Children of six and up like to build things that move, but most motorised kits either need an adult or make one fixed model. Our toy brand wants a gear construction toy robot: a standing figure that a child pushes together by hand. One press of a button then sets its head, arms and legs turning, with the gears in plain sight. It needn't walk or carry anything. The same pieces should go together in other ways and still run.

It will be used on tables and carpets, dusty ones included. Children will hold the gears, turn them by hand and lift the robot by any part. The figure runs on one ordinary AA cell (IEC R6, up to 14.5 mm across and 50.5 mm long). Only a tool may open the cell's compartment, and the screw must stay with its cover. Everything electrical arrives closed and working.

A contract toy moulder will make it and pack it under our name. Its tooling budget covers thirty moulds, and its assembly is bench work by hand.

| Need | Target or limit |
|---|---|
| Volume | 50,000 a year |
| Space with everything turning | 360 mm high, 460 wide, 260 deep |
| Mass with cell | 650 g at most |
| Supply | 1.5 V, about 0.7 W |
| Running time on one cell | 4 h |
| Speed of head and limbs | 20 to 30 rpm |
| Push of a driven tooth on a finger | 10 N at most |
| Force to join or part two pieces | 50 N at most |
| Standing, running | on a 10° slope, any way round |
| Moulds | 30 at most |
| Factory cost, packed | US$9 at most |

# The design

Two loads matter here, and neither is a payload. One is friction in a long train of open gears, driven from a 0.7 W supply. The other is the child, who will stall the train, turn it backward and pull it apart. The cost aim and the thirty moulds push the same way: few shapes, used many times, and one motor. A motor in each limb and the head would mean five motors, and wires across joints that a child takes apart.

**One grid for walls, gears and cell**

If the pieces are to go together in other ways, plate thickness, fingers, holes and gear centres must share one pitch. The cell helps to choose it. I want a low power block with a raised housing five cells long. At 11 mm that is 55 outside and 52.6 between the walls. A cell of 50.3, a 0.3 contact and a 1.7 leaf take 52.3. At 10 mm the housing would be shorter than the cell, and would need a sixth grid cell. At 12 mm the moulded area grows by 19%, and a 560 g robot comes out near 660 g. So the pitch is 11.

The body is a square tower, 66 x 66 x 231. A one-piece body would be cheaper, but there would be nothing to build. Eleven plates of 6 x 6 cells come from one mould, and three of 6 x 11 from another. The long ones, on three walls, span the middle seam of the front wall. Fingers run round each plate in a pinwheel, so a plate fits its neighbour flat or at a corner. Small detents on sprung tongues hold them, at an estimated 4 to 5 N each. The plates are ABS, cored from the back, with 1.3 faces and 1.1 walls.

**Gears that turn corners**

Module 5.5 puts gear centres on the grid. A 14-tooth gear has a pitch radius of 38.5, which is 5.5 more than half the tower. Its teeth therefore reach past the edge and mesh with the gear on the next wall. Bevel gears would do that better, but wouldn't also mesh flat. I use long, tapered, round-tipped teeth whose fronts slope down toward the tip. One shape then works flat, round an outside corner and in an inside corner. The price is loose backlash and poor efficiency.

The drive gear lies flat in front of the tower, on an upright shaft, and turns the lower front gear. That one drives the middle gear and bow tie above it, and both hips. From hip to shoulder is 143 mm. A single 12-tooth idler would span it, but its centre falls half a cell off the grid, and its teeth would reach past the edge into the middle front gear. Two 6-tooth idlers, 22 mm in tip radius, stay inside the wall. Both shoulders drive the head gear on the roof in the same sense, so the closed loop runs.

Apart from the drive gear, all these run dry on one kind of acetal axle. It has a 32 mm disc with four barbed pegs for the plate's holes, and a split 6.2 post for the gear's 6.4 bore. An arm weighs 26 g and acts about 90 mm out. That is 23 N mm, or a 3 N couple over the 7.8 hub, which a plain bore can take. An adaptor, which is the same axle with two key ribs, pegs onto a gear and carries whatever turns with it.

**Limbs that are their own shafts**

A rigid arm would snap or pull out when knocked, and jointed shafts add pieces. Each limb is a coil of 3.5 mm ABS rod, 16.5 across, which turns its hand or foot like a flexible shaft. It is wound straight and set hot, so it keeps its sag as it turns and nothing is lifted. Its ends are screwed and cemented into keyed sleeves at the factory. The legs sink until the foot gears touch the table, where they slip.

**The power block and the child's hand**

At 24 rpm on a 14-tooth gear, the 6-tooth drive gear turns at about 56. The 130-size motor works at 6,000 rpm, so I need about 107:1 under a deck only 11 mm high. Spur stages alone would take four at 3.2:1. A single-start worm on 24 teeth, then 10:20 and 10:22, gives 105.6. The two spur stages also bridge the 30 mm to the output. Acetal meets PA6 at all three meshes, in silicone grease.

The motor gives 0.5 mN m. Times 105.6, at an efficiency of 0.4, that is 21 mN m at the drive gear. I estimate that the train needs 15 on average and 25 at its worst moment, when the motor slows.

The worm won't run backward, so a child's hand would load the small teeth directly. The last wheel is therefore loose on the output shaft, and drives it through a ratchet with three springy arms. It should slip at 43 mN m, with 36 to 56 over moulding scatter. Even the low end clears 25.

The cell and motor lie side by side in the housing. The cell's door opens underneath, with two tabs and an M2 screw kept by a washer; a ribbon lifts the cell out. Four leads link the plus contact, a resettable fuse, a latching push switch, the motor, a heat cut-out glued to its can, and the minus contact. No wire leaves the block. The block's front fingers enter the tower's wall, and a bar across them stands behind it, so the block can't fold down when the robot is lifted.

**Moulding and assembly**

At 50,000 robots a year, a mould that makes 15 axles or 8 sleeves for each one earns its cost quickly. I keep to straight pulls where I can; the neck pieces, eye brackets and worm need slides. The contacts are stamped spring steel. Motor, switch, fuse, cut-out, capacitor, pins, screws and nut are bought.

The factory fills the upturned upper shell, greases the gears, screws on the floor, presses on the drive gear and cements the coils. The child builds the tower, pegs in axles, snaps on gears, sets the tower on the block, then adds head, bow tie and limbs.

**What the check says**

- Space: met. It is 322 high with the nose gear's tooth up, about 413 over the feet, and about 232 deep with the head's swing, against 360, 460 and 260.
- Mass: met, by an estimate of 560 g against 650.
- Supply: 1.5 V is met, by one AA. 0.7 W is to be tested, as the motor's 0.31 W at the shaft then takes 45% efficiency.
- Running time: to be tested. 0.7 W is 0.47 A, so 4 h takes 1.9 Ah, about all that an alkaline AA gives. Nothing is left over, so easier gears must first cut the current.
- Speed: met on a fresh cell, 57 x 6/14 = 24 rpm for head and limbs; missed on a worn one. At 1.2 V and the same load the motor gives about 8,500 x 0.8 - 2,500 = 4,300 rpm, which is 17 at the limbs. Near the end of the 4 h, at about 0.9 V, it gives 8,500 x 0.6 - 2,500 = 2,600 rpm, which is 11. A motor fast enough for 20 there would give at least 20 / 0.6 = 33 on a fresh cell, over the limit. A voltage booster would need 0.7 x 4 = 2.8 Wh from a cell that gives about 1.9 x 1.2 = 2.3, so I ask the buyer: may they slow to 11 as the cell wears?
- Push on a finger: to be tested. At the strongest clutch, 56 mN m over the drive gear's 9.5 root radius is 5.9 N; at a hand or foot, 56 x 14/6 over its gear's 21.5 is 6.1.
- Joining force: to be tested. I estimate 30 N to pull an axle, 18 to fit a gear and up to 20 for the head. A long plate pressed home on all six stretches at once could pass 50 N, so it should go in edge by edge; if a child can't do that, its 0.4 detents must be lower.
- Slope: to be tested. With the centre of mass about 120 up over a 33 half-width, it tips near 15°.
- Lifting by any part: to be tested. The robot weighs 5.5 N, and I estimate that a gear's hub holds 15.
- Other builds: to be tested. The grid allows them, but a longer train may ask for more than the clutch passes, so the longest that still runs must be worked out.
- Dusty tables and carpets: missed. The train may peak at 68 mN m there, and the weakest clutch passes 36.
- Turning by hand: missed. Twisted by a child, the robot's hand may take 540 mN m, and its 3.5 coil bears about 40 x π x 3.5³ / 32 = 168.
- Screwed door with a captive screw: met. Only an M2 screw frees it, and the 4 mm washer on the screw can't pass the door's 2.2 hole.
- Largest cell: met. The bay has 14.8 for its 14.5 width and 0.1 of ribbon on each side, and 52.0 - 50.5 leaves the leaf 1.5.
- One press, closed electrics: met as drawn, by a latching button and four shell screws. Each block must still be run before packing.
- Moulds: met, 26 of 30.
- Volume: not shown. At 15 a robot, axles alone come to 750,000 a year, so cavities and bench hours must be worked out.
- Cost: not costed. Shared moulds, one motor, one cell and building by the child serve it, but pieces, bench work and packing must be priced against US$9 before release.

**Dust, twisted coils and a hot motor**

Two weak spots can't stay as they are, and a third has its remedy but not yet its test. On dusty gears the train may need 31 mN m, with peaks of 68, and the clutch will click. The idler pair may pass only 45% at its worst moment. That would stop the robot on a dusty carpet. Better idlers alone would have to pass at least 45 x 68 / 36 = 85%, so they need easier teeth and all the open gears a slicker plastic, tested until dusty peaks stay below the weakest clutch's 36 mN m. Turned on by hand faster than it runs, the clutch holds to an estimated 63 to 104 mN m. At a hand or foot that is up to 104 x 14/6 = 243 mN m before friction, and through idlers that pass 45% a hand may take 243 / 0.45 = 540, which may overstrain its coil. A snapped coil is sharp. At about 40 MPa for ABS, 540 would take a 5.2 mm rod, too thick for its sleeve and too stiff to sag, so the keyed sleeves must let go of their adaptors before a coil is overstrained, tested by turning hands and feet both ways. The fuse is there for a short circuit; at the 1.2 A of a seized motor it may not trip. The motor would then heat up beside the cell. A resettable fuse that holds the running 0.47 A trips at about twice that, and a cell worn to 0.9 V drives only 1.2 x 0.6 = 0.72 A, so a cut-out on the motor's can opens at 60 °C, whatever the current, and closes again once it has cooled. A heating test, running and seized, on fresh and worn cells, has still to show that it spares the cell and stays closed in normal running.

The model that follows has the cut-out, but neither the better gears nor the sleeves that let go. Gears, limb joints and the heating test all hold up its release.

design.py (build123d, millimetres) builds the pieces and their assembly, and ends with product, the parts list, where each made piece names the folder of its shop programs. Its other words: bodies: what moves as one, the first standing still; joins: how the copies of a body hold; joints: a tree, each at 0 in the pose drawn; flexible: thin and springy; couples: gears, screws, belts and cables; springs: their two ends; cables: drawn only; order: each copy with the way it comes from, and how far; show: about six seconds of the product at work; yearly: how many are made in a year; spec: the ratings, loads, sizes and flows of such a product; drives: what moves each axis; tools: tool points with their payload. Part 1 of 2:

FILE: design.py
"""Gear construction robot: a tower of finger-jointed plates, twelve open gears, four coil limbs, a head and a power block."""
import collections
import functools
import math

from build123d import *


GRID = 11                    # plate thickness, finger width and hole pitch
DRAFT, ROUND_DRAFT = 0.6, 0.9
SKIN = 1.3                   # faces of plates and gears
WALL = 1.2
RIB = 1.05                   # at a rib's tip
GRIP = 0.04                  # takes the play out of what a finger, plug, barb or knurl holds
PEG_HOLE, PEG_BOSS = 2.2, 4
PEG_SEAT = 5.8               # depth of the ledge behind which a peg catches
ON_END = (Align.CENTER, Align.CENTER, Align.MIN)
HANGING = (Align.CENTER, Align.CENTER, Align.MAX)

# Plates: six cells wide; the fingers run round them in a pinwheel
COLUMNS, SQUARE_ROWS, LONG_ROWS = 6, 6, 11
LAP = 5 * GRID               # from one square plate to the next
PLATE_RIB_H = 2.5
DETENT_D, DETENT_H, DETENT_NOTCH = 2.4, 0.4, 2.5    # on the fingers' flanks
DETENT_AT = 2.2              # off the flank's middle both ways, so that it meets a notch flat and at a corner
DETENT_Z = GRID / 2 - DETENT_AT
TONGUE_W, TONGUE_SLIT, TONGUE_AT = 4, 1.3, 1.5      # the spring under a detent
HALF = COLUMNS * GRID / 2
TOWER_H = 4 * LAP + GRID

# Open gears: the back rim lies on z = 0
MODULE = 5.5
LARGE, MEDIUM, SMALL = 14, 10, 6
# root and tip are radii; neck and belly are half widths, just inside the root and at the radius belly_at;
# the front drops toward the tip, so that gears mesh round corners, and its edge is rounded
Gear = collections.namedtuple("Gear", "teeth root tip thick neck belly belly_at tip_r drop edge")
GEAR_T = 9
LARGE_GEAR = Gear(LARGE, 32.5, 43.3, GEAR_T, 3.9, 3.8, 38, 2.9, 4.4, 2.4)
MEDIUM_GEAR = Gear(MEDIUM, 21.5, 32.3, GEAR_T, 3.9, 3.8, 27, 2.9, 4.4, 2.4)
# the necks of six teeth are undercut, so that the next tip slides in instead of wedging
SMALL_GEAR = Gear(SMALL, 10.5, 22, GEAR_T, 1.6, 3.4, 15.3, 1.6, 3.7, 1.2)
DRIVE_GEAR = Gear(SMALL, 9.5, 21.4, 8.5, 2, 2.6, 18.5, 2.1, 3.7, 1.5)
TOOTH_BLEND, TOOTH_DRAFT = 1.2, 2
HUB_D, HUB_PROUD = 9.8, 1.4
BORE, HUB_OPENING, HUB_L = 6.4, 7.6, 7.8

# Axle and adaptor: the disc's underside lies on z = 0
DISC_D, DISC_T = 32, 1.4
PEG_D, PEG_TIP_D, PEG_L = 2.2, 1.2, 7.8            # tapered, so that it can spring aside in its hole
PEG_SPINE, PEG_BARB_W, PEG_CATCH = 0.9, 1.2, 0.35   # its barb faces the post
PEG_RAMP = 55                # degrees from the axis: four pegs let go at about 30 N
POST_D, POST_H, POST_SLOT = 6.2, 11.7, 1.8
BARB_D, BARB_W = 6.9, 3.6
BARB_RAMP = 35               # degrees from the axis: a hub pulls off at about 15 N
FLOAT = 0.2                  # at each end of a hub
BARB_Z = DISC_T + HUB_L + 2 * FLOAT
KEYED_HUB_L = BARB_Z - DISC_T   # the barbs draw a keyed hub down onto the disc
WINDOW_X = 4.6               # windows under the barbs let the mould form them
KEY_W, KEY_H, KEY_FROM, KEY_TO = 3, 3.5, 6.5, 9.3
KEY_SLOT = 3.3
GEAR_BACK = DISC_T + FLOAT + HUB_PROUD
GEAR_FACE = GEAR_BACK + GEAR_T

# Limbs
SLEEVE_D, SLEEVE_L, SLEEVE_BORE = 19.4, 17, 17
SPIGOT_D, SPIGOT_BORE = 9.3, 7.3   # leaves room round the coil's end turn for cement
FLANGE_D, FLANGE_T = 25, 2
SLEEVE_SLOT_L, SLEEVE_FLOOR = 7, 8.3
COIL_R, COIL_WIRE, COIL_PITCH, COIL_TURNS = 6.5, 3.5, 5.5, 23
COIL_SEAT = SLEEVE_L - SLEEVE_FLOOR - COIL_WIRE / 2 - 0.1
COIL_FREE = COIL_TURNS * COIL_PITCH - 2 * COIL_SEAT
ARM_SAG, LEG_SAG = 34, 12    # degrees; the coils are wound straight and drawn as they hang, the legs until the feet reach the table
LUG_ANGLE, LUG_W, LUG_REACH, LUG_Z = 120, 3, 5.6, 13.9   # from the wire's end; the coil screws in under it

# Bow tie
KNOT_OUTLINE = [(0, 10), (5, 9.3), (9.5, 7)]
WING_OUTLINE = [KNOT_OUTLINE[-1], (18, 9.4), (27, 11.5), (32, 7.5), (31.3, 3), (30, 0)]
TIE_RIM_Z, TIE_EDGE = 3.6, 1.2
KNOT_Z, KNOT_FLAT, KNOT_OVAL = KEYED_HUB_L, 4, 1.4
# along the tie: place, height of the crowns, height of the crease between them
TIE_FOLDS = [(0, 6.4, 6.4), (11, 6.4, 5.3), (18, 7.2, 5.4), (26, 7.1, 6.5), (33, 5.8, 5.8)]

# Head
BEAM, PLUG, PLUG_L = 17, 14.2, 8
STUD_D, STUD_H, STUD_HOLE, STUD_AT = 2.8, 0.35, 3, 5
SEAM_W, SEAM_DEPTH = 1, 0.3
SLIT_L = 11                  # so far from a socket's mouth its seams go through, and its walls spring
FOOT_W, FOOT_H, FOOT_FLANGE = 16.4, 9.2, 21
FOOT_TOP = FOOT_H + DISC_T
NECK_L = 26.5
CROSS_ARM, NOSE_ARM = 24, 17.5
EYE_X = 61
HEEL = 6.5                   # from a bracket's beam back to its disc
EYE_GEAR = Gear(14, 21.3, 27, 4.4, 2.7, 2.8, 20.8, 1.3, 1.6, 1)
EYE_WEB = 2.4
DOME_D = 34

# Places on the tower
HIP_Z = 5 * GRID
MIDDLE_Z = HIP_Z + MODULE * LARGE
LOW_IDLER_Z = HIP_Z + MODULE * (LARGE + SMALL) / 2
HIGH_IDLER_Z = LOW_IDLER_Z + MODULE * SMALL
SHOULDER_Z = HIGH_IDLER_Z + MODULE * (LARGE + SMALL) / 2
FOOT_Z = TOWER_H + GEAR_FACE + DISC_T
EYE_Z = FOOT_Z + FOOT_TOP + NECK_L + BEAM / 2
OUTPUT_Y = -HALF - 2 * GRID
# each gear's turn puts a tooth opposite its neighbour's gap
HIP_TURN, SHOULDER_TURN, LOW_IDLER_TURN, HIGH_IDLER_TURN, MIDDLE_TURN, NOSE_TURN = 90, 4 * 360 / LARGE, 120, 150, -180 / LARGE, 75

# Power block: its origin is on the floor under the output shaft
BLOCK_MID_Y = -2.5 * GRID
BLOCK_X, BLOCK_HEAD_Y, HOUSING_Y, BLOCK_TAIL_Y = 2 * GRID, 2 * GRID, -2 * GRID, -7 * GRID
HOUSING_H, HOUSING_R = 2 * GRID, 3.3
DECK_IN, ROOF_IN = GRID - WALL, HOUSING_H - WALL
DRIVE_GEAR_Z = GRID + HUB_PROUD
HOOK_X, HOOK_H, HOOK_T = (-21, 13), 14, 1.4   # a bar across the two front fingers, behind the tower's wall
BUTTON_AT, BUTTON_D, BUTTON_PROUD = (8.3, -70.5), 5.5, 2.7
LABEL_W, LABEL_L, LABEL_R, LABEL_T, LABEL_Y = 38, 41, 2, 0.2, -45
AXIS_Z = 8.75                # of the motor and the cell
CELL_X, CELL_D, CELL_L = -13.35, 14.3, 50.3   # IEC R6 (AA) cell
CELL_PLUS_Y = -75.35
RIBBON_Y, RIBBON_W, RIBBON_T = -49.5, 6, 0.1  # pulls the cell out
PARTITION_X, PARTITION_Z = -5.35, 2.6
LEAD_SLOTS, LEAD_SLOT_W, CELL_RESTS = (-64, -35.5), 4, (-57, -42)
MOTOR_X, MOTOR_Y = 5.4, -34.2
MOTOR_D, MOTOR_FLATS, MOTOR_L, MOTOR_BOSS = 20.1, 15.1, 25, 6.1   # can motor, size 130
MOTOR_TAG_X = 6.6
KNURL_BITE = 0.2             # over the worm's bore
MOTOR_RESTS = (MOTOR_Y - 6, MOTOR_Y - 17)
CUTOUT_L, CUTOUT_W, CUTOUT_H = 20, 7.5, 3.8   # lies on the can's flat, between the two ribs
CUTOUT_AT = (9.5, sum(MOTOR_RESTS) / 2, AXIS_Z + MOTOR_FLATS / 2)
CUTOUT_TAG_L, CUTOUT_TAG_W, CUTOUT_TAG_Y = 2.5, 0.8, 2
FINE, COARSE = 0.5, 1        # modules of the worm stage and the spur stages
WORM_PITCH_D, WORM_L, WORM_Y = 5, 8, -32
WORM_WHEEL, PINION, SECOND_WHEEL, CLUTCH_WHEEL = 24, 10, 20, 22
SHIFT = 0.3                  # pinions plus, wheels minus
FIRST_AT = (MOTOR_X + (WORM_PITCH_D + FINE * WORM_WHEEL) / 2, -27)
FIRST_SPAN, SECOND_SPAN = COARSE * (PINION + SECOND_WHEEL) / 2, COARSE * (PINION + CLUTCH_WHEEL) / 2
LOW_GEAR_Z, SECOND_TOP, WORM_WHEEL_Z, FIRST_TOP = 2.6, 7.4, 6.4, 9.5
SECOND_WHEEL_T = 2.2
CLUTCH_Z, CLUTCH_T, CLUTCH_WEB = 5.1, 3.9, 0.9
CLUTCH_BORE_R, NOSE_R, NOSE_LIFT, NOTCHES = 7.25, 0.5, 0.6, 6
DRIVING_FLANK, BACK_FLANK = 35, 6                             # degrees
NOSE_AT = CLUTCH_BORE_R + NOSE_LIFT - NOSE_R
GATE_R, GATE_WELL_D, GATE_WELL = 8, 2.2, 0.3                  # sinks the clutch wheel's gate clear of the second gear
RATCHET_Z, RATCHET_T = 6.1, 2.6
SHAFT_D, SHAFT_FOOT_D, SHAFT_SQUARE, SHAFT_FLATS, SHAFT_TOP = 4, 3.4, 3.8, 3, 19.4
JOURNAL_D, RUNNING_PLAY = 4.1, 0.3
SHAFT_BARBS, SHAFT_BARB_H = (1.5, 3.5), 0.07  # rings that bite into the drive gear's hub
PIN_D, PIN_GRIP = 2, 0.03    # tight or not, the pins are captive between the shells
FIRST_PIN, SECOND_PIN = (1.2, 12), (1.8, 8)   # foot and length
SCREWS_AT = [(0, 16.5), (16.5, -5.5), (-15.5, -12), (17, -71.5)]
SCREW_SEAT_Z, SCREW_BOSS_Z = 2.1, 3.3
DOOR_X, DOOR_Y = -5.9, -23.4                  # the door's inner and front edges
DOOR_SCREW_AT, DOOR_EAR_D, DOOR_EAR_H = (0, -70.5), 6.6, 3
DOOR_NECK_W, DOOR_NECK_H, DOOR_NECK_L = 5, 2.4, 9
KEEPER_D, KEEPER_T = 4, 0.4  # the washer that keeps the door's screw
NUT_Z, NUT_H = DOOR_EAR_H + 1.6, 1.6
SWITCH_Z, SWITCH_L, SWITCH_W, SWITCH_H, SWITCH_LEG_X = 10.9, 12, 8, 5.5, 5.5
SWITCH_OUT, SWITCH_STEM, SWITCH_TRAVEL, SWITCH_LATCH = 8.3, 3.4, 2, 1
FUSE_Y, FUSE_PITCH, FUSE_LEG_Z, FUSE_LEG_D = -64.7, 5.1, 8.5, 0.5
FUSE_X = BUTTON_AT[0] - SWITCH_LEG_X - 0.4 - FUSE_PITCH / 2
STRIP_T, STRIP_R, STRIP_W = 0.3, 1.8, 5.5     # cell contacts
STAKES, STAKE_D = (4, 8.5), 1.8               # from a contact's upright
CONTACT_FOOT_L = 13
PLUS_Y, MINUS_Y = CELL_PLUS_Y - STRIP_T, -23.35               # backs of the uprights
LEAF_L, LEAF_TIP_L, LEAF_TIP_ANGLE = 11.8, 1.8, 25
LEAF_PRELOAD = 7.5           # degrees; it still presses a cell of 49.2
TAG_Y = MOTOR_Y - MOTOR_L - 2.3               # where the motor's tags are soldered
MOTOR_TORQUE, MOTOR_RPM = 0.0005, 6000        # N m and speed under its working load
RATIO = WORM_WHEEL * SECOND_WHEEL / PINION * CLUTCH_WHEEL / PINION
EFFICIENCY = 0.4             # worm, teeth, pins and journals run in silicone grease, the clutch dry
CLUTCH_SLIP = 0.043          # N m


def polar(radius, degrees):
    return radius * math.cos(math.radians(degrees)), radius * math.sin(math.radians(degrees))


def lean(height, degrees=DRAFT):
    """What a drafted wall loses over its height."""
    return height * math.tan(math.radians(degrees))


FIRST_REACH = math.hypot(*FIRST_AT)
SECOND_BEARING = math.degrees(math.atan2(FIRST_AT[1], FIRST_AT[0]) - math.acos((FIRST_REACH**2 + SECOND_SPAN**2 - FIRST_SPAN**2) / (2 * FIRST_REACH * SECOND_SPAN)))
SECOND_AT = polar(SECOND_SPAN, SECOND_BEARING)
FIRST_BEARING = math.degrees(math.atan2(FIRST_AT[1] - SECOND_AT[1], FIRST_AT[0] - SECOND_AT[0]))


def drafted(width, depth, start, end, at=(0, 0), taper=DRAFT, radius=0):
    """A block from z = start to z = end that narrows as it goes."""
    with BuildPart(mode=Mode.PRIVATE) as block:
        with BuildSketch(Plane((*at, start), x_dir=(1, 0, 0), z_dir=(0, 0, end - start))):
            RectangleRounded(width, depth, radius) if radius else Rectangle(width, depth)
        extrude(amount=abs(end - start), taper=taper)
    return block.part


def boss(diameter, start, end, at=(0, 0), taper=DRAFT):
    """A round post from z = start to z = end that narrows as it goes."""
    height, plane = abs(end - start), Plane((*at, start), x_dir=(1, 0, 0), z_dir=(0, 0, end - start))
    if not taper:
        return Solid.make_cylinder(diameter / 2, height, plane)
    return Solid.make_cone(diameter / 2, diameter / 2 - lean(height, taper), height, plane)


def rib(length, thickness, root, tip, at=(0, 0)):
    """A rib that measures length by thickness at its tip, and thickens toward its root."""
    grown = 2 * lean(abs(tip - root))
    return drafted(length + grown, thickness + grown, root, tip, at)


def hub_bore(back, shoulder, face, opening=HUB_OPENING):
    """The bore of a hub that snaps onto a post: a lead-in at the back, and room for the barbs above the shoulder."""
    with BuildPart(mode=Mode.PRIVATE) as bore:
        with BuildSketch(Plane.XZ):
            Polygon((0, back), (BORE / 2 + 0.4, back), (BORE / 2, back + 0.4), (BORE / 2 - lean(shoulder - back - 0.4, ROUND_DRAFT), shoulder),
                    (opening / 2 - lean(face - shoulder, ROUND_DRAFT), shoulder), (opening / 2, face), (0, face), align=None)
        revolve(axis=Axis.Z)
    return bore.part


def peg_hole(face):
    """In the face at z = face; it narrows to its size at the ledge."""
    return boss(PEG_HOLE + 2 * lean(PEG_SEAT), face, face - PEG_SEAT)


def peg_boss(under, face):
    """Behind a hole in the face at z = face; its end is the ledge for a peg's barb."""
    return boss(PEG_BOSS + 2 * lean(under - face + PEG_SEAT), under, face - PEG_SEAT)


# ---------------------------------------------------------------- plates

def finger_cells(rows, corners=True):
    """Column and row, from the top left, of each finger."""
    cells = [(1, 0), (3, 0), (2, rows - 1), (4, rows - 1)]
    for top in range(0, rows - 1, 5):
        cells += [(0, top + 2), (0, top + 4), (5, top + 1), (5, top + 3)] + [(0, top + 5)] * corners
    return cells


def plate_cells(rows):
    return finger_cells(rows) + [(column, row) for column in range(1, COLUMNS - 1) for row in range(1, rows - 1)]


def cell_centres(cells, rows):
    return [((column - (COLUMNS - 1) / 2) * GRID, ((rows - 1) / 2 - row) * GRID) for column, row in cells]


def tray(centres, inset, height):
    """The cells as one drafted block, its outline set in by inset."""
    with BuildPart(mode=Mode.PRIVATE) as block:
        for z in (0, height):
            with BuildSketch(Plane.XY.offset(z)):
                with Locations(*centres):
                    Rectangle(GRID, GRID)
                offset(amount=-inset - lean(z), kind=Kind.INTERSECTION)
        loft(ruled=True)
    return block.part


def plate_edges(rows):
    """The middle of each six-cell stretch of the outline, with +y pointing out of the plate."""
    stretches = [((rows - COLUMNS) / 2 - top) * GRID for top in range(0, rows - 1, 5)]
    ends = [Rot(0, 0, turn) * Pos(0, (rows - 1) * GRID / 2) for turn in (0, 180)]
    return ends + [Rot(0, 0, turn) * Pos(along, (COLUMNS - 1) * GRID / 2) for turn in (90, 270) for along in stretches]


def detent(side):
    """A bump on the flank of a stretch's first finger, toward its root (side -1) or its end; it snaps into a notch of the neighbour."""
    return Solid.make_cone(DETENT_D / 2 + 0.15, DETENT_D / 2 - 0.5, DETENT_H + 0.15, Plane((GRID - 0.15, side * DETENT_AT, DETENT_Z), z_dir=(1, 0, 0)))


def detent_slits(side):
    """They free the tongue that carries the bump, and end round."""
    with BuildPart(mode=Mode.PRIVATE) as slit:
        add(drafted(2 * WALL + 0.6, TONGUE_SLIT, 0, GRID - SKIN))
        fillet(slit.edges().group_by(Axis.Z)[-1].filter_by(Axis.X), 0.5)
    return [Pos(GRID, side * TONGUE_AT + flank * (TONGUE_W + TONGUE_SLIT) / 2) * slit.part for flank in (-1, 1)]


def detent_notch(side, height):
    """In the flank of the second finger, open to the back."""
    with BuildPart(mode=Mode.PRIVATE) as notch:
        with BuildSketch(Plane.YZ.offset(-GRID + 0.5)):
            with Locations((side * DETENT_AT, 0)):
                SlotCenterToCenter(2 * height, DETENT_NOTCH, rotation=90)
        extrude(amount=-WALL - 0.8)
    return notch.part


def plate_cuts():
    return [*detent_slits(-1), detent_notch(-1, DETENT_Z), detent_notch(1, DETENT_Z)]


def plate(rows):
    centres = cell_centres(plate_cells(rows), rows)
    under = GRID - SKIN
    with BuildPart() as part:
        add(tray(centres, -GRIP / 2, GRID))
        add(tray(centres, WALL - 0.1, under), mode=Mode.SUBTRACT)  # hollow back
        with BuildSketch(Plane.XY.offset(under)):  # ribs and bosses
            with GridLocations(GRID, 0, COLUMNS - 3, 1):
                Rectangle(RIB, (rows - 2) * GRID - WALL)
            with GridLocations(0, GRID, 1, rows - 3):
                Rectangle((COLUMNS - 2) * GRID - WALL, RIB)
        extrude(amount=-PLATE_RIB_H)
        with Locations(*centres):
            add(peg_boss(under, GRID))
            add(peg_hole(GRID), mode=Mode.SUBTRACT)
        add([edge * detent(-1) for edge in plate_edges(rows)])
        add([edge * cut for edge in plate_edges(rows) for cut in plate_cuts()], mode=Mode.SUBTRACT)
    return part.part


@functools.cache
def make_square_plate():
    return plate(SQUARE_ROWS)


@functools.cache
def make_long_plate():
    return plate(LONG_ROWS)


# ---------------------------------------------------------------- open gears

def tooth_outline(gear):
    """Along +x: an arc from the neck to the belly, and another on to the round tip."""
    centre = gear.tip - gear.tip_r
    x, y = polar(gear.tip_r, 90 - 2 * math.degrees(math.atan((gear.belly - gear.tip_r) / (centre - gear.belly_at))))
    with BuildSketch(mode=Mode.PRIVATE) as outline:
        with BuildLine():
            for side in (-1, 1):
                TangentArc((gear.belly_at, side * gear.belly), (centre + x, side * y), tangent=(1, 0))
                TangentArc((gear.belly_at, side * gear.belly), (gear.root - 1, side * gear.neck), tangent=(-1, 0))
            ThreePointArc((centre + x, -y), (gear.tip, 0), (centre + x, y))
            Line((gear.root - 1, -gear.neck), (gear.root - 1, gear.neck))
        make_face()
    return outline.sketch


def crown(gear, inset=0.0):
    """What lies under a gear's front, which is flat in the middle and drops toward the tips."""
    knee, beyond, top = gear.root - gear.edge - 0.4, gear.tip + 1, gear.thick - inset * SKIN / WALL
    with BuildPart(mode=Mode.PRIVATE) as under:
        with BuildSketch(Plane.XZ):
            Polygon((0, 0), (beyond, 0), (beyond, top - gear.drop * (beyond - knee) / (gear.tip - knee)), (knee, top), (0, top), align=None)
        revolve(axis=Axis.Z)
    return Rot(0, 0, 180 / gear.teeth) * under.part


def gear_body(gear):
    """The solid gear, its teeth blended into the disc."""
    with BuildPart(mode=Mode.PRIVATE) as body:
        with BuildSketch() as outline:
            Circle(gear.root)
            with PolarLocations(0, gear.teeth):
                add(tooth_outline(gear))
            fillet(outline.vertices().group_by(SortBy.DISTANCE, tol_digits=3)[0], TOOTH_BLEND)
        extrude(amount=gear.thick + 1)
        draft(body.faces().filter_by(GeomType.CYLINDER), Plane.XY, TOOTH_DRAFT)
        add(crown(gear), mode=Mode.INTERSECT)
        fillet(body.faces().filter_by(GeomType.CONE).sort_by(SortBy.AREA)[-1].outer_wire().edges(), gear.edge)
    return body.part


def tooth_room(gear, inset):
    """Inside the tooth on +x, under a wall of inset."""
    inner = gear._replace(**{size: getattr(gear, size) - inset for size in ("tip", "neck", "belly", "tip_r", "edge")})
    with BuildPart(mode=Mode.PRIVATE) as room:
        extrude(tooth_outline(inner), gear.thick + 1, dir=(0, 0, 1))
        draft(room.faces().filter_by(GeomType.CYLINDER), Plane.XY, DRAFT * 2)
        add(crown(gear, inset), mode=Mode.INTERSECT)
        if inner.edge > 1:
            fillet(room.faces().sort_by(Axis.Z)[-1].edges().sort_by(Axis.X)[1:], inner.edge)
    return room.part


def disc_room(gear, inset):
    """Inside the disc, under a wall of inset."""
    with BuildPart(mode=Mode.PRIVATE) as room:
        add(boss(2 * (gear.root - inset), 0, gear.thick - inset * SKIN / WALL, taper=TOOTH_DRAFT))
        fillet(room.edges().sort_by(Axis.Z)[-1], gear.edge - inset + 0.2)
    return room.part


def gear_shell(gear):
    """Cored from the back, teeth and all, round a ring rib and ribs on the grid."""
    lines = [k * GRID for k in range(-2, 3) if abs(k * GRID) < gear.root - 6] if gear.teeth > SMALL else []
    with BuildPart(mode=Mode.PRIVATE) as room:
        add(disc_room(gear, WALL))
        for line in lines:
            add([rib(2 * gear.root, RIB, gear.thick, 0, (0, line)), rib(RIB, 2 * gear.root, gear.thick, 0, (line, 0))], mode=Mode.SUBTRACT)
    with BuildPart(mode=Mode.PRIVATE) as pocket:
        add(tooth_room(gear, WALL))
        add(boss(2 * gear.root, gear.thick, 0), mode=Mode.SUBTRACT)
    with BuildPart(mode=Mode.PRIVATE) as shell:
        add(gear_body(gear))
        add([room.part, *[place * pocket.part for place in PolarLocations(0, gear.teeth)]], mode=Mode.SUBTRACT)
    return shell.part


def gear_holes(gear):
    places = [(i + 0.5) * GRID for i in range(-3, 3)]
    return [(x, y) for x in places for y in places if math.hypot(x, y) < gear.root - 2.5]


def peg_slots(width):
    """Round the four inner holes, drawn out toward the middle by the room that a peg's barb takes."""
    room = PEG_CATCH + 0.1
    with BuildSketch(mode=Mode.PRIVATE) as slots:
        with PolarLocations(GRID / math.sqrt(2) - room / 2, 4, 45):
            SlotCenterToCenter(room, width)
    return slots.sketch


def open_gear(gear):
    """An adaptor's pegs go into the inner holes from either side, and catch behind their waist."""
    under = GEAR_T - SKIN
    waist = (GEAR_T - PEG_SEAT, PEG_SEAT - HUB_PROUD)
    with BuildPart(mode=Mode.PRIVATE) as hub:
        add(boss(HUB_D + 2 * lean(under + HUB_PROUD, ROUND_DRAFT), under, -HUB_PROUD, taper=ROUND_DRAFT))
        extrude(Pos(0, 0, -HUB_PROUD) * peg_slots(PEG_BOSS), under + HUB_PROUD, dir=(0, 0, 1), taper=-DRAFT)
        with PolarLocations(0, 2, 45, 180):
            add(rib(GRID * math.sqrt(2), 1.8, under, 0))
    with BuildPart() as part:
        add([gear_shell(gear), hub.part])
        with BuildPart(mode=Mode.SUBTRACT):
            with Locations(*[(x, y, waist[0]) for x, y in gear_holes(gear)]):
                Cylinder(PEG_HOLE / 2, PEG_SEAT, align=ON_END)
            for z, way in zip(waist, (-1, 1)):  # oval, so that straight pins leave the waist a ledge each way
                extrude(Pos(0, 0, z) * peg_slots(PEG_HOLE), PEG_SEAT, dir=(0, 0, way), taper=-DRAFT)
            add(hub_bore(-HUB_PROUD, HUB_L - HUB_PROUD, GEAR_T))
    return part.part


@functools.cache
def make_large_gear():
    return open_gear(LARGE_GEAR)


@functools.cache
def make_medium_gear():
    return open_gear(MEDIUM_GEAR)


@functools.cache
def make_small_gear():
    return open_gear(SMALL_GEAR)


def shaft_end(start, grown=0.0):
    """The output shaft's end with two flats, from z = start."""
    with BuildPart(mode=Mode.PRIVATE) as end:
        with BuildSketch(Plane.XY.offset(start)):
            Circle((SHAFT_D + grown) / 2)
            Rectangle(2 * SHAFT_D, SHAFT_FLATS + grown, mode=Mode.INTERSECT)
        extrude(amount=SHAFT_TOP - DRIVE_GEAR_Z)
    return end.part


@functools.cache
def make_drive_gear():
    with BuildPart() as part:
        add(gear_shell(DRIVE_GEAR))
        with BuildPart():  # the hub is pressed onto the shaft's flats
            add(boss(7, DRIVE_GEAR.thick - SKIN, 0, taper=ROUND_DRAFT))
            add([shaft_end(0, -GRIP), boss(SHAFT_D + 0.6, 0, 1, taper=45)], mode=Mode.SUBTRACT)
        with BuildSketch(Plane.XY.offset(DRIVE_GEAR.thick)):  # ring on the closed hub
            Circle(4)
            Circle(2.8, mode=Mode.SUBTRACT)
        extrude(amount=0.3)
    return part.part


# ---------------------------------------------------------------- axles and adaptors

PEG_CREST_Z = -PEG_SEAT - (PEG_CATCH - GRIP) / lean(1, PEG_RAMP)


def peg():
    """Its barb is on +x, and is as round as the hole through which it springs."""
    with BuildPart(mode=Mode.PRIVATE) as barb:
        with BuildSketch(Plane.XZ):
            Polygon((0, PEG_CREST_Z + PEG_HOLE / 2 / lean(1, PEG_RAMP)), (PEG_HOLE / 2, PEG_CREST_Z), (PEG_HOLE / 2, PEG_CREST_Z - 0.2),
                    (PEG_TIP_D / 2 - PEG_CATCH + 0.05, -PEG_L), (0, -PEG_L), align=None)
        revolve(axis=Axis.Z)
        Box(PEG_HOLE, PEG_BARB_W, PEG_L, align=(Align.MIN, Align.CENTER, Align.MAX), mode=Mode.INTERSECT)
    with BuildPart(mode=Mode.PRIVATE) as part:
        Cone(PEG_TIP_D / 2, PEG_D / 2, PEG_L, align=HANGING)
        Box(PEG_SPINE, PEG_BARB_W, -PEG_CREST_Z, align=(Align.MIN, Align.CENTER, Align.MAX))
        with Locations((PEG_CATCH, 0)):
            add(barb.part)
    return part.part


def peg_places():
    return [Rot(0, 0, turn) * Pos(-GRID / math.sqrt(2), 0) for turn in range(45, 360, 90)]


def peg_window(bottom):
    """Through the disc; it lets the mould form a peg's barb."""
    width = PEG_BARB_W + 0.2
    return Solid.make_box(PEG_BARB_W, width, DISC_T - bottom, Plane((PEG_SPINE, -width / 2, bottom)))


def post_radius(z):
    return POST_D / 2 - lean(z - DISC_T, ROUND_DRAFT)


BARB_FOOT_Z, BARB_FOOT_R = BARB_Z - 0.25, post_radius(BARB_Z) - 0.03
BARB_CREST_Z = BARB_FOOT_Z + (BARB_D / 2 - BARB_FOOT_R) / lean(1, BARB_RAMP)


def barb_windows():
    """Under the barbs the post is drafted the other way."""
    with BuildPart(mode=Mode.PRIVATE) as windows:
        Box(2 * WINDOW_X, BARB_W, BARB_CREST_Z, align=ON_END)
        with BuildSketch(Plane.XZ):
            Polygon((0, 0), (BARB_FOOT_R - lean(BARB_FOOT_Z, ROUND_DRAFT), 0), (BARB_FOOT_R, BARB_FOOT_Z), (BARB_D / 2, BARB_CREST_Z), (0, BARB_CREST_Z), align=None)
        revolve(axis=Axis.Z, mode=Mode.SUBTRACT)
    return windows.part


@functools.cache
def make_axle():
    with BuildPart() as part:
        Cylinder(DISC_D / 2, DISC_T, align=ON_END)
        fillet(part.edges().sort_by(Axis.Z)[-1], 0.5)
        add([place * peg() for place in peg_places()])
        add([place * peg_window(1 - PEG_SEAT) for place in peg_places()], mode=Mode.SUBTRACT)
        with BuildPart(mode=Mode.PRIVATE) as barbs:
            with BuildSketch(Plane.XZ):
                Polygon((0, BARB_FOOT_Z), (BARB_D / 2, BARB_FOOT_Z), (BARB_D / 2, BARB_CREST_Z + 0.2), (post_radius(POST_H) - 0.3, POST_H), (0, POST_H), align=None)
            revolve(axis=Axis.Z)
            Box(BARB_D + 1, BARB_W, POST_H, align=ON_END, mode=Mode.INTERSECT)
        with BuildSketch(Plane.XZ):
            Polygon((0, DISC_T), (POST_D / 2, DISC_T), (post_radius(POST_H - 0.5), POST_H - 0.5), (post_radius(POST_H) - 0.5, POST_H), (0, POST_H), align=None)
        revolve(axis=Axis.Z)
        add(barbs.part)
        with BuildPart(mode=Mode.SUBTRACT) as slot:
            add(drafted(POST_SLOT, POST_D + 2, POST_H, DISC_T))
            fillet(slot.edges().group_by(Axis.Z)[0].filter_by(Axis.Y), 0.6)
        add(barb_windows(), mode=Mode.SUBTRACT)
    return part.part


@functools.cache
def make_adaptor():
    with BuildPart() as part:
        add(make_axle())
        with BuildPart(mode=Mode.PRIVATE) as key:
            add(drafted(KEY_W, KEY_TO - KEY_FROM, DISC_T, DISC_T + KEY_H, (0, (KEY_FROM + KEY_TO) / 2), taper=1))
            chamfer(key.edges().group_by(Axis.Z)[-1].sort_by(Axis.Y)[-1], 1)
        with PolarLocations(0, 2):
            add(key.part)
    return part.part


# ---------------------------------------------------------------- limbs

def lug_window():
    """Lets the mould form the underside of a sleeve's lug."""
    with BuildPart(mode=Mode.PRIVATE) as window:
        add(drafted(4, LUG_W + 2 * lean(LUG_Z) + 0.1, 0, LUG_Z, (LUG_REACH - 1.4, 0)))
        add(boss(SPIGOT_D - 2 * lean(LUG_Z - SLEEVE_FLOOR) - 0.02, LUG_Z, -1), mode=Mode.SUBTRACT)
    return Rot(0, 0, LUG_ANGLE) * window.part


@functools.cache
def make_sleeve():
    """The coil screws in under a lug until its end, on +x, meets a stop; there it is cemented, and holds both ways round."""
    neck = SLEEVE_L - FLANGE_T
    spigot = SPIGOT_D / 2
    spigot_top = neck + 0.6
    skirt = SLEEVE_BORE / 2 - 0.15
    with BuildPart() as part:
        with BuildSketch(Plane.XZ) as section:
            Polygon((SLEEVE_D / 2 - lean(neck), 0), (SLEEVE_D / 2, neck), (FLANGE_D / 2, neck), (FLANGE_D / 2, SLEEVE_L),
                    (SLEEVE_BORE / 2 + lean(SLEEVE_L - SLEEVE_FLOOR), SLEEVE_L), (SLEEVE_BORE / 2, SLEEVE_FLOOR), (spigot, SLEEVE_FLOOR),
                    (spigot - lean(neck - SLEEVE_FLOOR), neck), (spigot - 0.2, spigot_top), (0, spigot_top), (0, 0), (HUB_D / 2, 0),
                    (HUB_D / 2 + lean(SLEEVE_SLOT_L, ROUND_DRAFT), SLEEVE_SLOT_L), (skirt - lean(SLEEVE_SLOT_L, ROUND_DRAFT), SLEEVE_SLOT_L), (skirt, 0), align=None)
            fillet(section.vertices().group_by(Axis.X)[-1].sort_by(Axis.Y)[-1], 0.8)
        revolve(axis=Axis.Z)
        with Locations(Rot(0, 0, LUG_ANGLE) * Pos(LUG_REACH, 0, LUG_Z)):
            Box(2, LUG_W, WALL, align=(Align.MAX, Align.CENTER, Align.MIN))
        with Locations((COIL_R, -0.35, SLEEVE_FLOOR)):  # stop
            Box(COIL_WIRE + 1, WALL, 3, align=(Align.CENTER, Align.MAX, Align.MIN))
        add([hub_bore(0, KEYED_HUB_L, spigot_top, SPIGOT_BORE), lug_window()], mode=Mode.SUBTRACT)
        with PolarLocations(SLEEVE_D / 2 - 0.5, 2, 90):
            add(drafted(4, KEY_SLOT, 0, SLEEVE_SLOT_L), mode=Mode.SUBTRACT)
    return part.part


def coil_slope(along, sag):
    """Degrees by which its weight and its hand sink a coil, so far along it: it bends most at the root, and is straight in its sleeves."""
    share = min(max((along - COIL_SEAT) / COIL_FREE, 0), 1)
    return sag * (1 - (1 - share) ** 4)


def coil_frame(along, sag):
    """A place on a coil's middle line, which starts along +z and sinks toward -y."""
    steps = 200
    slopes = [math.radians(coil_slope(along * (k + 0.5) / steps, sag)) for k in range(steps)]
    return Location((0, -sum(map(math.sin, slopes)) * along / steps, sum(map(math.cos, slopes)) * along / steps), (coil_slope(along, sag), 0, 0))


def coil_point(turns, sag, start):
    """On the wire, so many turns from its end, which lies at the angle start."""
    return (coil_frame(COIL_PITCH * turns, sag) * Pos(*polar(COIL_R, start + 360 * turns))).position


def coil(sag, start):
    a_turn = 12
    points = [coil_point(k / a_turn, sag, start) for k in range(-a_turn, (COIL_TURNS + 1) * a_turn + 1)]
    with BuildPart() as part:
        with BuildLine():
            line = Spline(*points)
        path = line.edge().trim(points[a_turn], points[-a_turn - 1])
        with BuildSketch(Plane(path @ 0, z_dir=path % 0)):
            Circle(COIL_WIRE / 2)
        sweep(path=path, is_frenet=True)
    return part.part


@functools.cache
def make_arm_coil():
    return coil(ARM_SAG, SHOULDER_TURN)


@functools.cache
def make_leg_coil():
    return coil(LEG_SAG, HIP_TURN)


# ---------------------------------------------------------------- bow tie

def tie_outline(inset, z=TIE_RIM_Z):
    """The knot's arc, and each wing's curve from its pinch at the knot to the notch in its end."""
    knot, wing = [[(x - inset * (x > 25), y - inset * (y > 5)) for x, y in points] for points in (KNOT_OUTLINE, WING_OUTLINE)]
    with BuildSketch(Plane.XY.offset(z), mode=Mode.PRIVATE) as outline:
        with BuildLine():
            for up in (-1, 1):
                Spline(*[(x, up * y) for x, y in [(-x, y) for x, y in knot[:0:-1]] + knot])
                for out in (-1, 1):
                    Spline(*[(out * x, up * y) for x, y in wing])
        make_face()
    return outline.sketch


def tie_folds(inset):
    """The cloth's folds as a loft along the tie, lowered by inset."""
    with BuildPart(mode=Mode.PRIVATE) as folds:
        for x, crown, crease in [(-x, *rest) for x, *rest in TIE_FOLDS[:0:-1]] + TIE_FOLDS:
            edge = crown - 2 - inset
            with BuildSketch(Plane.YZ.offset(x)):
                with BuildLine():
                    Spline((-13, edge), (-5, crown - inset), (0, crease - inset), (5, crown - inset), (13, edge))
                    Polyline((13, edge), (13, 0), (-13, 0), (-13, edge))
                make_face()
        loft()
    return folds.part


def tie_body(inset):
    """Wings with rounded edges and the oval knot, above the rim, set in by inset."""
    knot_r = KNOT_OUTLINE[0][1] - 1 - inset
    with BuildPart(mode=Mode.PRIVATE) as knot:
        with BuildSketch(Plane.XZ):
            with BuildLine():
                Polyline((knot_r, TIE_RIM_Z + 1), (knot_r + 0.1, TIE_RIM_Z), (0, TIE_RIM_Z), (0, KNOT_Z - inset), (KNOT_FLAT, KNOT_Z - inset))
                TangentArc((KNOT_FLAT, KNOT_Z - inset), (knot_r, TIE_RIM_Z + 1), tangent=(1, 0))
            make_face()
        revolve(axis=Axis.Z)
        scale(by=(KNOT_OVAL, 1, 1), about=(0, 0, 0))
    with BuildPart(mode=Mode.PRIVATE) as body:
        loft([tie_outline(inset), tie_outline(inset + 0.3, KNOT_Z)], ruled=True)
        add(tie_folds(inset), mode=Mode.INTERSECT)
        if not inset:
            fillet(body.faces().sort_by(Axis.Z)[-1].edges(), TIE_EDGE)
        add(knot.part)
    return body.part


@functools.cache
def make_bow_tie():
    """The adaptor's keys lie between its inner ribs. Knocked, it rests all four on the adaptor's disc."""
    reach, heel = 27, DISC_D / 2 - 1
    with BuildPart(mode=Mode.PRIVATE) as ribs:
        for span in (KEY_SLOT + RIB, 9.6):
            with GridLocations(0, span, 1, 2):
                add(rib(2 * reach, RIB, KNOT_Z, 0))
    with BuildPart(mode=Mode.PRIVATE) as keels:
        with BuildSketch(Plane.XZ):
            Polygon((-reach, TIE_RIM_Z), (-heel, 0.3), (heel, 0.3), (reach, TIE_RIM_Z), align=None)
        extrude(amount=KNOT_Z, both=True)
        add(ribs.part, mode=Mode.INTERSECT)
    with BuildPart() as part:
        add(tie_body(0))
        add(tie_body(WALL) - ribs.part, mode=Mode.SUBTRACT)  # hollow back with four ribs
        add(keels.part)
        add(boss(9.2, KNOT_Z - 0.6, 0, taper=ROUND_DRAFT))
        add(hub_bore(0, KNOT_Z, KNOT_Z + 1), mode=Mode.SUBTRACT)
    return part.part


# ---------------------------------------------------------------- head

def stud():
    """A detent on z = 0 that snaps into a hole of the socket."""
    return Solid.make_cone(STUD_D / 2 + 0.5, STUD_D / 2 - 0.75, STUD_H + 0.3, Plane.XY.offset(-0.3))


@functools.cache
def make_neck_foot():
    with BuildPart() as part:
        add(drafted(FOOT_W, FOOT_W, FOOT_H, 0))
        with Locations((0, 0, FOOT_H)):
            Box(FOOT_FLANGE, FOOT_FLANGE, DISC_T, align=ON_END)
        add(drafted(PLUG + GRIP, PLUG + GRIP, FOOT_TOP, FOOT_TOP + PLUG_L))  # plug
        chamfer(part.edges().group_by(Axis.Z)[-1], 0.3)
        add(drafted(PLUG - 2.6, PLUG - 2.6, FOOT_TOP + PLUG_L, FOOT_TOP), mode=Mode.SUBTRACT)
        add(drafted(FOOT_W - 2.6, FOOT_W - 2.6, 0, FOOT_H), mode=Mode.SUBTRACT)
        add(boss(HUB_D + 2 * lean(FOOT_H, ROUND_DRAFT), FOOT_H, 0, taper=ROUND_DRAFT))
        add(hub_bore(0, KEYED_HUB_L, FOOT_TOP), mode=Mode.SUBTRACT)
        with PolarLocations(FOOT_W / 2, 2, 90):
            add(drafted(4, KEY_SLOT, 0, SLEEVE_SLOT_L), mode=Mode.SUBTRACT)
        for side in (0, 180):
            face = Rot(0, 0, side) * Rot(0, 90, 0)
            add(face * Pos(-FOOT_TOP - STUD_AT, 0, PLUG / 2 - lean(STUD_AT)) * stud())
            add(face * Pos(-FOOT_H / 2, 0, FOOT_W / 2 - 0.4) * Solid.make_cylinder(STUD_HOLE / 2, 1), mode=Mode.SUBTRACT)
    return part.part


def socket_slit():
    """A socket's hole and slit, through the wall on +z; the mouth is at x = 0, and the socket runs toward -x."""
    with BuildPart(mode=Mode.PRIVATE) as slit:
        with BuildSketch(Plane.XY.offset(PLUG / 2 - 1)):
            SlotOverall(2 * SLIT_L, SEAM_W)
            with Locations((-STUD_AT, 0)):
                Circle(STUD_HOLE / 2)
        extrude(amount=BEAM / 4)
    return slit.part


def peg_blocks(under, face):
    """In the corners of a beam, behind the four holes in its face; their ends are the ledges for the pegs' barbs."""
    return [rib(PEG_BOSS, PEG_BOSS, under, face - PEG_SEAT, (x, y)) for x in (-GRID / 2, GRID / 2) for y in (-GRID / 2, GRID / 2)]


@functools.cache
def make_neck_post():
    with BuildPart() as part:
        add(drafted(BEAM + 0.2, BEAM + 0.2, 0, NECK_L, radius=0.6))
        add(drafted(PLUG, PLUG, 0, NECK_L / 2), mode=Mode.SUBTRACT)
        add(drafted(PLUG, PLUG, NECK_L, NECK_L / 2), mode=Mode.SUBTRACT)
        with PolarLocations(0, 4):
            add(Pos(BEAM / 2 + 1.1 - SEAM_DEPTH, 0, -1) * Rot(0, -DRAFT, 0) * drafted(2, SEAM_W, NECK_L + 2, 0, taper=0), mode=Mode.SUBTRACT)
            add([Rot(0, 90, 0) * socket_slit(), Pos(0, 0, NECK_L) * Rot(0, -90, 0) * socket_slit()], mode=Mode.SUBTRACT)
    return part.part


PLUG_BACK = 0.05 - PLUG / 2
# the connector's four plugs: direction, and the shoulder's distance from the middle
CONNECTOR_PLUGS = [(0, CROSS_ARM), (180, CROSS_ARM), (90, BEAM / 2), (270, BEAM / 2)]


def connector_room(inset):
    """The connector's hollows, open to the back (-z), set in from its outside by inset."""
    with BuildPart(mode=Mode.PRIVATE) as room:
        add(drafted(2 * (CROSS_ARM - inset), BEAM - 2 * inset, -BEAM / 2, BEAM / 2 - inset))
        add(drafted(BEAM - 2 * inset - 0.5, BEAM - 2 * inset - 2 * lean(BEAM - inset) - 0.1, BEAM / 2 - inset, NOSE_ARM - inset))
        for angle, shoulder in CONNECTOR_PLUGS:
            add(Rot(0, 0, angle) * drafted(PLUG_L - inset - 0.3, PLUG - 2 * inset, -PLUG / 2, PLUG / 2 - inset, (shoulder + (PLUG_L - inset + 0.3) / 2, 0)))
    return room.part


@functools.cache
def make_head_connector():
    """Its +z looks forward."""
    with BuildPart() as part:
        add(drafted(2 * CROSS_ARM, BEAM, -BEAM / 2, BEAM / 2))
        add(drafted(BEAM - 0.4, BEAM - 2 * lean(BEAM), BEAM / 2, NOSE_ARM))
        with BuildPart(mode=Mode.PRIVATE) as plug:
            add(drafted(PLUG_L + 1, PLUG + GRIP - 0.1, PLUG_BACK, PLUG / 2 - 0.03, ((PLUG_L - 1) / 2, 0)))
            chamfer(plug.faces().sort_by(Axis.X)[-1].edges().sort_by(Axis.Z)[1:], 0.4)
            add(Pos(STUD_AT, 0, PLUG / 2 - 0.03) * stud())
        for angle, shoulder in CONNECTOR_PLUGS:
            add(Rot(0, 0, angle) * Pos(shoulder, 0, 0) * plug.part)
        add(connector_room(WALL), mode=Mode.SUBTRACT)  # open back
        add(peg_blocks(NOSE_ARM - WALL, NOSE_ARM))
        with GridLocations(GRID, GRID, 2, 2):
            add(peg_hole(NOSE_ARM), mode=Mode.SUBTRACT)
    return part.part


BRACKET_L, BRACKET_BACK = EYE_X - CROSS_ARM, -BEAM / 2 - HEEL


def bracket_socket(beyond=0):
    return Rot(0, 90, 0) * drafted(PLUG + 2 * lean(beyond, 0.5), PLUG + 2 * lean(beyond, 0.5), BRACKET_L + beyond, PLUG / 2 + SKIN, taper=0.5)


def bracket_step():
    """The room behind the beam, beyond the disc's edge."""
    with BuildPart(mode=Mode.PRIVATE) as step:
        add(drafted(BRACKET_L + 0.3, BEAM + 0.8, BRACKET_BACK, -BEAM / 2, ((BRACKET_L + 0.3) / 2, 0), taper=0))
        add(boss(DOME_D + 2 * lean(HEEL, 2), -BEAM / 2, BRACKET_BACK, taper=2), mode=Mode.SUBTRACT)
    return step.part


@functools.cache
def make_eye_bracket():
    """The eye's axis is z, forward; the socket opens toward +x."""
    grown = 2 * lean(HEEL)
    with BuildPart(mode=Mode.PRIVATE) as core_out:
        add(drafted(2 * BEAM, PLUG + 0.4, BRACKET_BACK - DISC_T, -BEAM / 2, (BEAM - PLUG / 2, 0)))
        add(boss(DOME_D - 2 * SKIN, BRACKET_BACK - DISC_T, 0, taper=ROUND_DRAFT), mode=Mode.INTERSECT)
        add(drafted(PLUG, PLUG + 0.4, BRACKET_BACK - DISC_T, BEAM / 2 - SKIN))
        add(peg_blocks(BEAM / 2 - SKIN, BEAM / 2), mode=Mode.SUBTRACT)
    with BuildPart() as part:
        add(drafted(BRACKET_L + BEAM / 2 + grown, BEAM + 0.2 + grown, BRACKET_BACK, BEAM / 2, ((BRACKET_L - BEAM / 2) / 2, 0)))
        add(bracket_step(), mode=Mode.SUBTRACT)
        with Locations((0, 0, BRACKET_BACK)):
            Cylinder(DOME_D / 2, DISC_T, align=HANGING)
        add(core_out.part, mode=Mode.SUBTRACT)
        add(bracket_socket(), mode=Mode.SUBTRACT)
        with GridLocations(GRID, GRID, 2, 2):
            add(peg_hole(BEAM / 2), mode=Mode.SUBTRACT)
        add([Pos(BRACKET_L, 0, 0) * Rot(turn, 0, 0) * socket_slit() for turn in (-90, 0, 90)], mode=Mode.SUBTRACT)
    return part.part


@functools.cache
def make_eye_gear():
    with BuildPart() as part:
        add(gear_body(EYE_GEAR))
        with Locations((0, 0, EYE_WEB)):  # seat of the dome
            Cylinder(DOME_D / 2 + 0.1, EYE_GEAR.thick, align=ON_END, mode=Mode.SUBTRACT)
        Cylinder(EYE_GEAR.root - 1.6, EYE_WEB - WALL, align=ON_END, mode=Mode.SUBTRACT)
        add(boss(HUB_D, EYE_WEB, -HUB_PROUD))
        add(boss(HUB_D, EYE_WEB, HUB_L - HUB_PROUD))
        add(hub_bore(-HUB_PROUD, HUB_L - HUB_PROUD, GEAR_T), mode=Mode.SUBTRACT)
    return part.part


def dome(radius):
    skirt = 1
    with BuildPart(mode=Mode.PRIVATE) as part:
        with BuildSketch(Plane.XZ):
            with BuildLine():
                Polyline((0, skirt + radius), (0, 0), (radius, 0), (radius, skirt))
                CenterArc((0, skirt), radius, 0, 90)
            make_face()
        revolve(axis=Axis.Z)
    return part.part


@functools.cache
def make_eye_dome():
    """The pupil is a print, and is left off."""
    with BuildPart() as part:
        add(dome(DOME_D / 2))
        add(dome(DOME_D / 2 - WALL), mode=Mode.SUBTRACT)
    return part.part


# ---------------------------------------------------------------- power block: shells

BLOCK_FINGERS = [(x, y + BLOCK_MID_Y) for x, y in cell_centres(finger_cells(LONG_ROWS, corners=False), LONG_ROWS)]
BLOCK_CORE = [(x, y + BLOCK_MID_Y) for x, y in cell_centres([(c, r) for c in range(1, COLUMNS - 1) for r in range(1, LONG_ROWS - 1)], LONG_ROWS)]
BLOCK_EDGE = Pos(0, BLOCK_MID_Y) * plate_edges(LONG_ROWS)[0]
STAKES_AT = [(CELL_X, PLUS_Y + s) for s in STAKES] + [(CELL_X, MINUS_Y - s) for s in STAKES]
STAKE_HEAD_D, STAKE_HEAD_H = 3.2, 0.7


def housing(inset, start):
    """The raised housing from z = start, set in by inset."""
    loss = 2 * (inset + lean(start)) - GRIP
    return drafted(2 * BLOCK_X - loss, HOUSING_Y - BLOCK_TAIL_Y - loss, start, HOUSING_H - inset, (0, (HOUSING_Y + BLOCK_TAIL_Y) / 2), radius=HOUSING_R - inset)


def cell_bay():
    """A partition with slots for the leads, an end wall, two rests, and two ribs that keep a reversed cell off the plus contact."""
    ends = [BLOCK_TAIL_Y + 0.9, *[y + side * LEAD_SLOT_W / 2 for y in LEAD_SLOTS for side in (-1, 1)], HOUSING_Y - 0.9]
    tips = (PARTITION_Z, WALL + 0.05, WALL + 0.05)   # it clears the door's neck, and props the lower shell
    partition = [rib(RIB, end - start, ROOF_IN, tip, (PARTITION_X, (start + end) / 2)) for start, end, tip in zip(ends[::2], ends[1::2], tips)]
    end_wall = rib(BLOCK_X + PARTITION_X - 1.2, RIB, DECK_IN + 0.3, PARTITION_Z + 1.4, ((PARTITION_X - BLOCK_X + 0.9) / 2, HOUSING_Y - 0.65))
    guards = [rib(RIB, 1.6, ROOF_IN, PARTITION_Z + 2, (CELL_X + side * 3.7, CELL_PLUS_Y - 0.15)) for side in (-1, 1)]
    rests = [rib(8, RIB, ROOF_IN, AXIS_Z + CELL_D / 2 + 0.2, (CELL_X, y)) for y in CELL_RESTS]
    return partition + [end_wall] + guards + rests


def motor_cradle():
    """A forked rib at each of the motor's bearing bosses, and two ribs on the can's flat."""
    ribs = [rib(10, RIB, ROOF_IN, AXIS_Z + MOTOR_FLATS / 2, (MOTOR_X, y)) for y in MOTOR_RESTS]
    for y in (MOTOR_Y + 0.7, MOTOR_Y - MOTOR_L - 0.7):
        with BuildPart(mode=Mode.PRIVATE) as fork:
            add(rib(9, RIB, ROOF_IN, AXIS_Z - 2, (MOTOR_X, y)))
            with BuildSketch(Plane.XZ.offset(-y)):
                with Locations((MOTOR_X, AXIS_Z - 3)):
                    SlotCenterToCenter(6, MOTOR_BOSS + 0.1, rotation=90)
            extrude(amount=2, both=True, mode=Mode.SUBTRACT)
        ribs.append(fork.part)
    return ribs

def switch_pocket():
    """A rib at each side of the switch, and a ledge for its top at each end."""
    ends = [rib(1.4, 3, ROOF_IN, SWITCH_Z + 1.5, (side * (SWITCH_L / 2 + 0.9), 0)) for side in (-1, 1)]
    sides = [rib(3, WALL, ROOF_IN, SWITCH_Z + 1.5, (0, side * (SWITCH_W / 2 + 0.8))) for side in (-1, 1)]
    ledges = [rib(2.4, 2, ROOF_IN, SWITCH_Z + SWITCH_H + 0.1, (side * (SWITCH_L / 2 - 0.7), 0)) for side in (-1, 1)]
    return [Pos(*BUTTON_AT) * one for one in ends + sides + ledges]


def stops():
    """A rib that keeps the door's nut in its pocket, and two that prop the lower shell's front corners."""
    keeper = rib(4, RIB, ROOF_IN, NUT_Z + NUT_H + 0.4, (DOOR_SCREW_AT[0] - 3.3, DOOR_SCREW_AT[1]))
    return [keeper] + [rib(2, RIB, DECK_IN, WALL + 0.05, (side * (BLOCK_X - 1.8), SCREWS_AT[0][1])) for side in (-1, 1)]


def block_cuts():
    """The block meets the wall in an inside corner, so its tongue and its notch lie toward the fingers' ends."""
    return [*detent_slits(1), detent_notch(1, GRID - DETENT_Z)]


def hook_bar():
    """It closes the two front fingers, and rises behind the tower's wall: lifted, the block can't fold down."""
    return drafted(HOOK_X[1] - HOOK_X[0], HOOK_T, 0, HOOK_H, (sum(HOOK_X) / 2, BLOCK_HEAD_Y + GRID + HOOK_T / 2))


def finger_ends(width, height, beyond=0):
    """The last stretch of each front finger, drawn on by beyond."""
    return [drafted(width, 2 * WALL, 0, height, (x, y + GRID / 2 + beyond - WALL)) for x, y in BLOCK_FINGERS if y > BLOCK_HEAD_Y]


def upper_shell(staked):
    """The pegs of the contacts are straight until they are staked."""
    under_foot = ROOF_IN - STRIP_T
    screw_tops = [(at, ROOF_IN if at[1] < HOUSING_Y else DECK_IN) for at in SCREWS_AT]
    with BuildPart(mode=Mode.PRIVATE) as room:
        add(drafted(2 * (BLOCK_X - WALL) + GRIP, BLOCK_HEAD_Y - BLOCK_TAIL_Y - 2 * WALL + GRIP, 0, DECK_IN, (0, BLOCK_MID_Y)))
        add(housing(WALL, DECK_IN))
    with BuildPart(mode=Mode.PRIVATE) as pocket:
        add(drafted(GRID - 2 * WALL, GRID - 2 * WALL, 0, DECK_IN))
        add(peg_boss(DECK_IN, GRID), mode=Mode.SUBTRACT)
        add(peg_hole(GRID))
    with BuildPart() as part:
        add([tray(BLOCK_CORE + BLOCK_FINGERS, -GRIP / 2, GRID), housing(0, GRID), boss(8, GRID, DRIVE_GEAR_Z - 0.3, taper=0)])
        fillet(part.edges().group_by(Axis.Z)[-1], 0.8)
        add([hook_bar(), *finger_ends(GRID + GRIP, GRID, HOOK_T / 2)])
        add([room.part, *finger_ends(GRID - 2 * WALL, DECK_IN)], mode=Mode.SUBTRACT)
        with BuildSketch(Plane.XY.offset(HOUSING_H)):  # the label's recess
            with Locations((0, LABEL_Y)):
                RectangleRounded(LABEL_W + 0.6, LABEL_L + 0.6, LABEL_R + 0.3)
        extrude(amount=-LABEL_T, mode=Mode.SUBTRACT)
        with Locations(*BLOCK_FINGERS):
            add(pocket.part, mode=Mode.SUBTRACT)
        add(BLOCK_EDGE * detent(1))
        add([BLOCK_EDGE * cut for cut in block_cuts()], mode=Mode.SUBTRACT)
        with Locations((*BUTTON_AT, HOUSING_H)):
            Hole(BUTTON_D / 2 + 0.3, WALL)
        with Locations((0, 0, DRIVE_GEAR_Z)):
            Hole((JOURNAL_D + RUNNING_PLAY) / 2, 3)
        bosses = [boss(4.2, ROOF_IN, FIRST_TOP + 0.2, FIRST_AT), boss(4.2, DECK_IN, SECOND_TOP + 0.2, SECOND_AT, taper=0)]
        bosses += [boss(4.6 + 2 * lean(top - SCREW_BOSS_Z), top, SCREW_BOSS_Z, at) for at, top in screw_tops]
        bosses += [rib(2.2, RIB, ROOF_IN, SCREW_BOSS_Z + 1, (SCREWS_AT[-1][0] + 3, SCREWS_AT[-1][1]))]  # ties the tall boss to the wall
        pegs = [boss(STAKE_D, ROOF_IN, under_foot - (0 if staked else STAKE_HEAD_H * (STAKE_HEAD_D / STAKE_D) ** 2), at, taper=0) for at in STAKES_AT]
        heads = [boss(STAKE_HEAD_D, under_foot, under_foot - STAKE_HEAD_H, at, taper=0) for at in STAKES_AT if staked]
        add(cell_bay() + motor_cradle() + switch_pocket() + stops() + bosses + pegs + heads)
        pin_holes = [boss(PIN_D - PIN_GRIP, SECOND_TOP, sum(pin), at, taper=0) for at, pin in ((FIRST_AT, FIRST_PIN), (SECOND_AT, SECOND_PIN))]
        pilot_holes = [boss(1.8, SCREW_BOSS_Z, DECK_IN, at, taper=0) for at in SCREWS_AT]
        core_outs = [boss(1.6, start, ROOF_IN, at, taper=ROUND_DRAFT) for start, at in ((sum(FIRST_PIN), FIRST_AT), (DECK_IN, SCREWS_AT[-1]))]
        lead_ins = [boss(2.4, SCREW_BOSS_Z, SCREW_BOSS_Z + 0.6, at, taper=30) for at in SCREWS_AT]
        add(pin_holes + pilot_holes + core_outs + lead_ins, mode=Mode.SUBTRACT)
    return part.part


@functools.cache
def make_upper_shell():
    return upper_shell(staked=True)


def door_outline(play):
    """The door with its ear, grown by play."""
    left, tail = -BLOCK_X + WALL + 0.1, BLOCK_TAIL_Y + WALL + 0.1
    with BuildSketch(mode=Mode.PRIVATE) as outline:
        with Locations((left, tail)):
            Rectangle(DOOR_X - left, DOOR_Y - tail, align=(Align.MIN, Align.MIN))
        with Locations(DOOR_SCREW_AT):
            Circle(DOOR_EAR_D / 2)
            Rectangle(DOOR_NECK_L, DOOR_NECK_W, align=(Align.MAX, Align.CENTER))
        if play:
            offset(amount=play, kind=Kind.INTERSECTION)
    return outline.sketch


def door_neck(play):
    """The thick bar from the door to its ear, grown by play."""
    return drafted(DOOR_NECK_L, DOOR_NECK_W + 2 * play, WALL, DOOR_NECK_H + play, (DOOR_SCREW_AT[0] - DOOR_NECK_L / 2, DOOR_SCREW_AT[1]), taper=0)
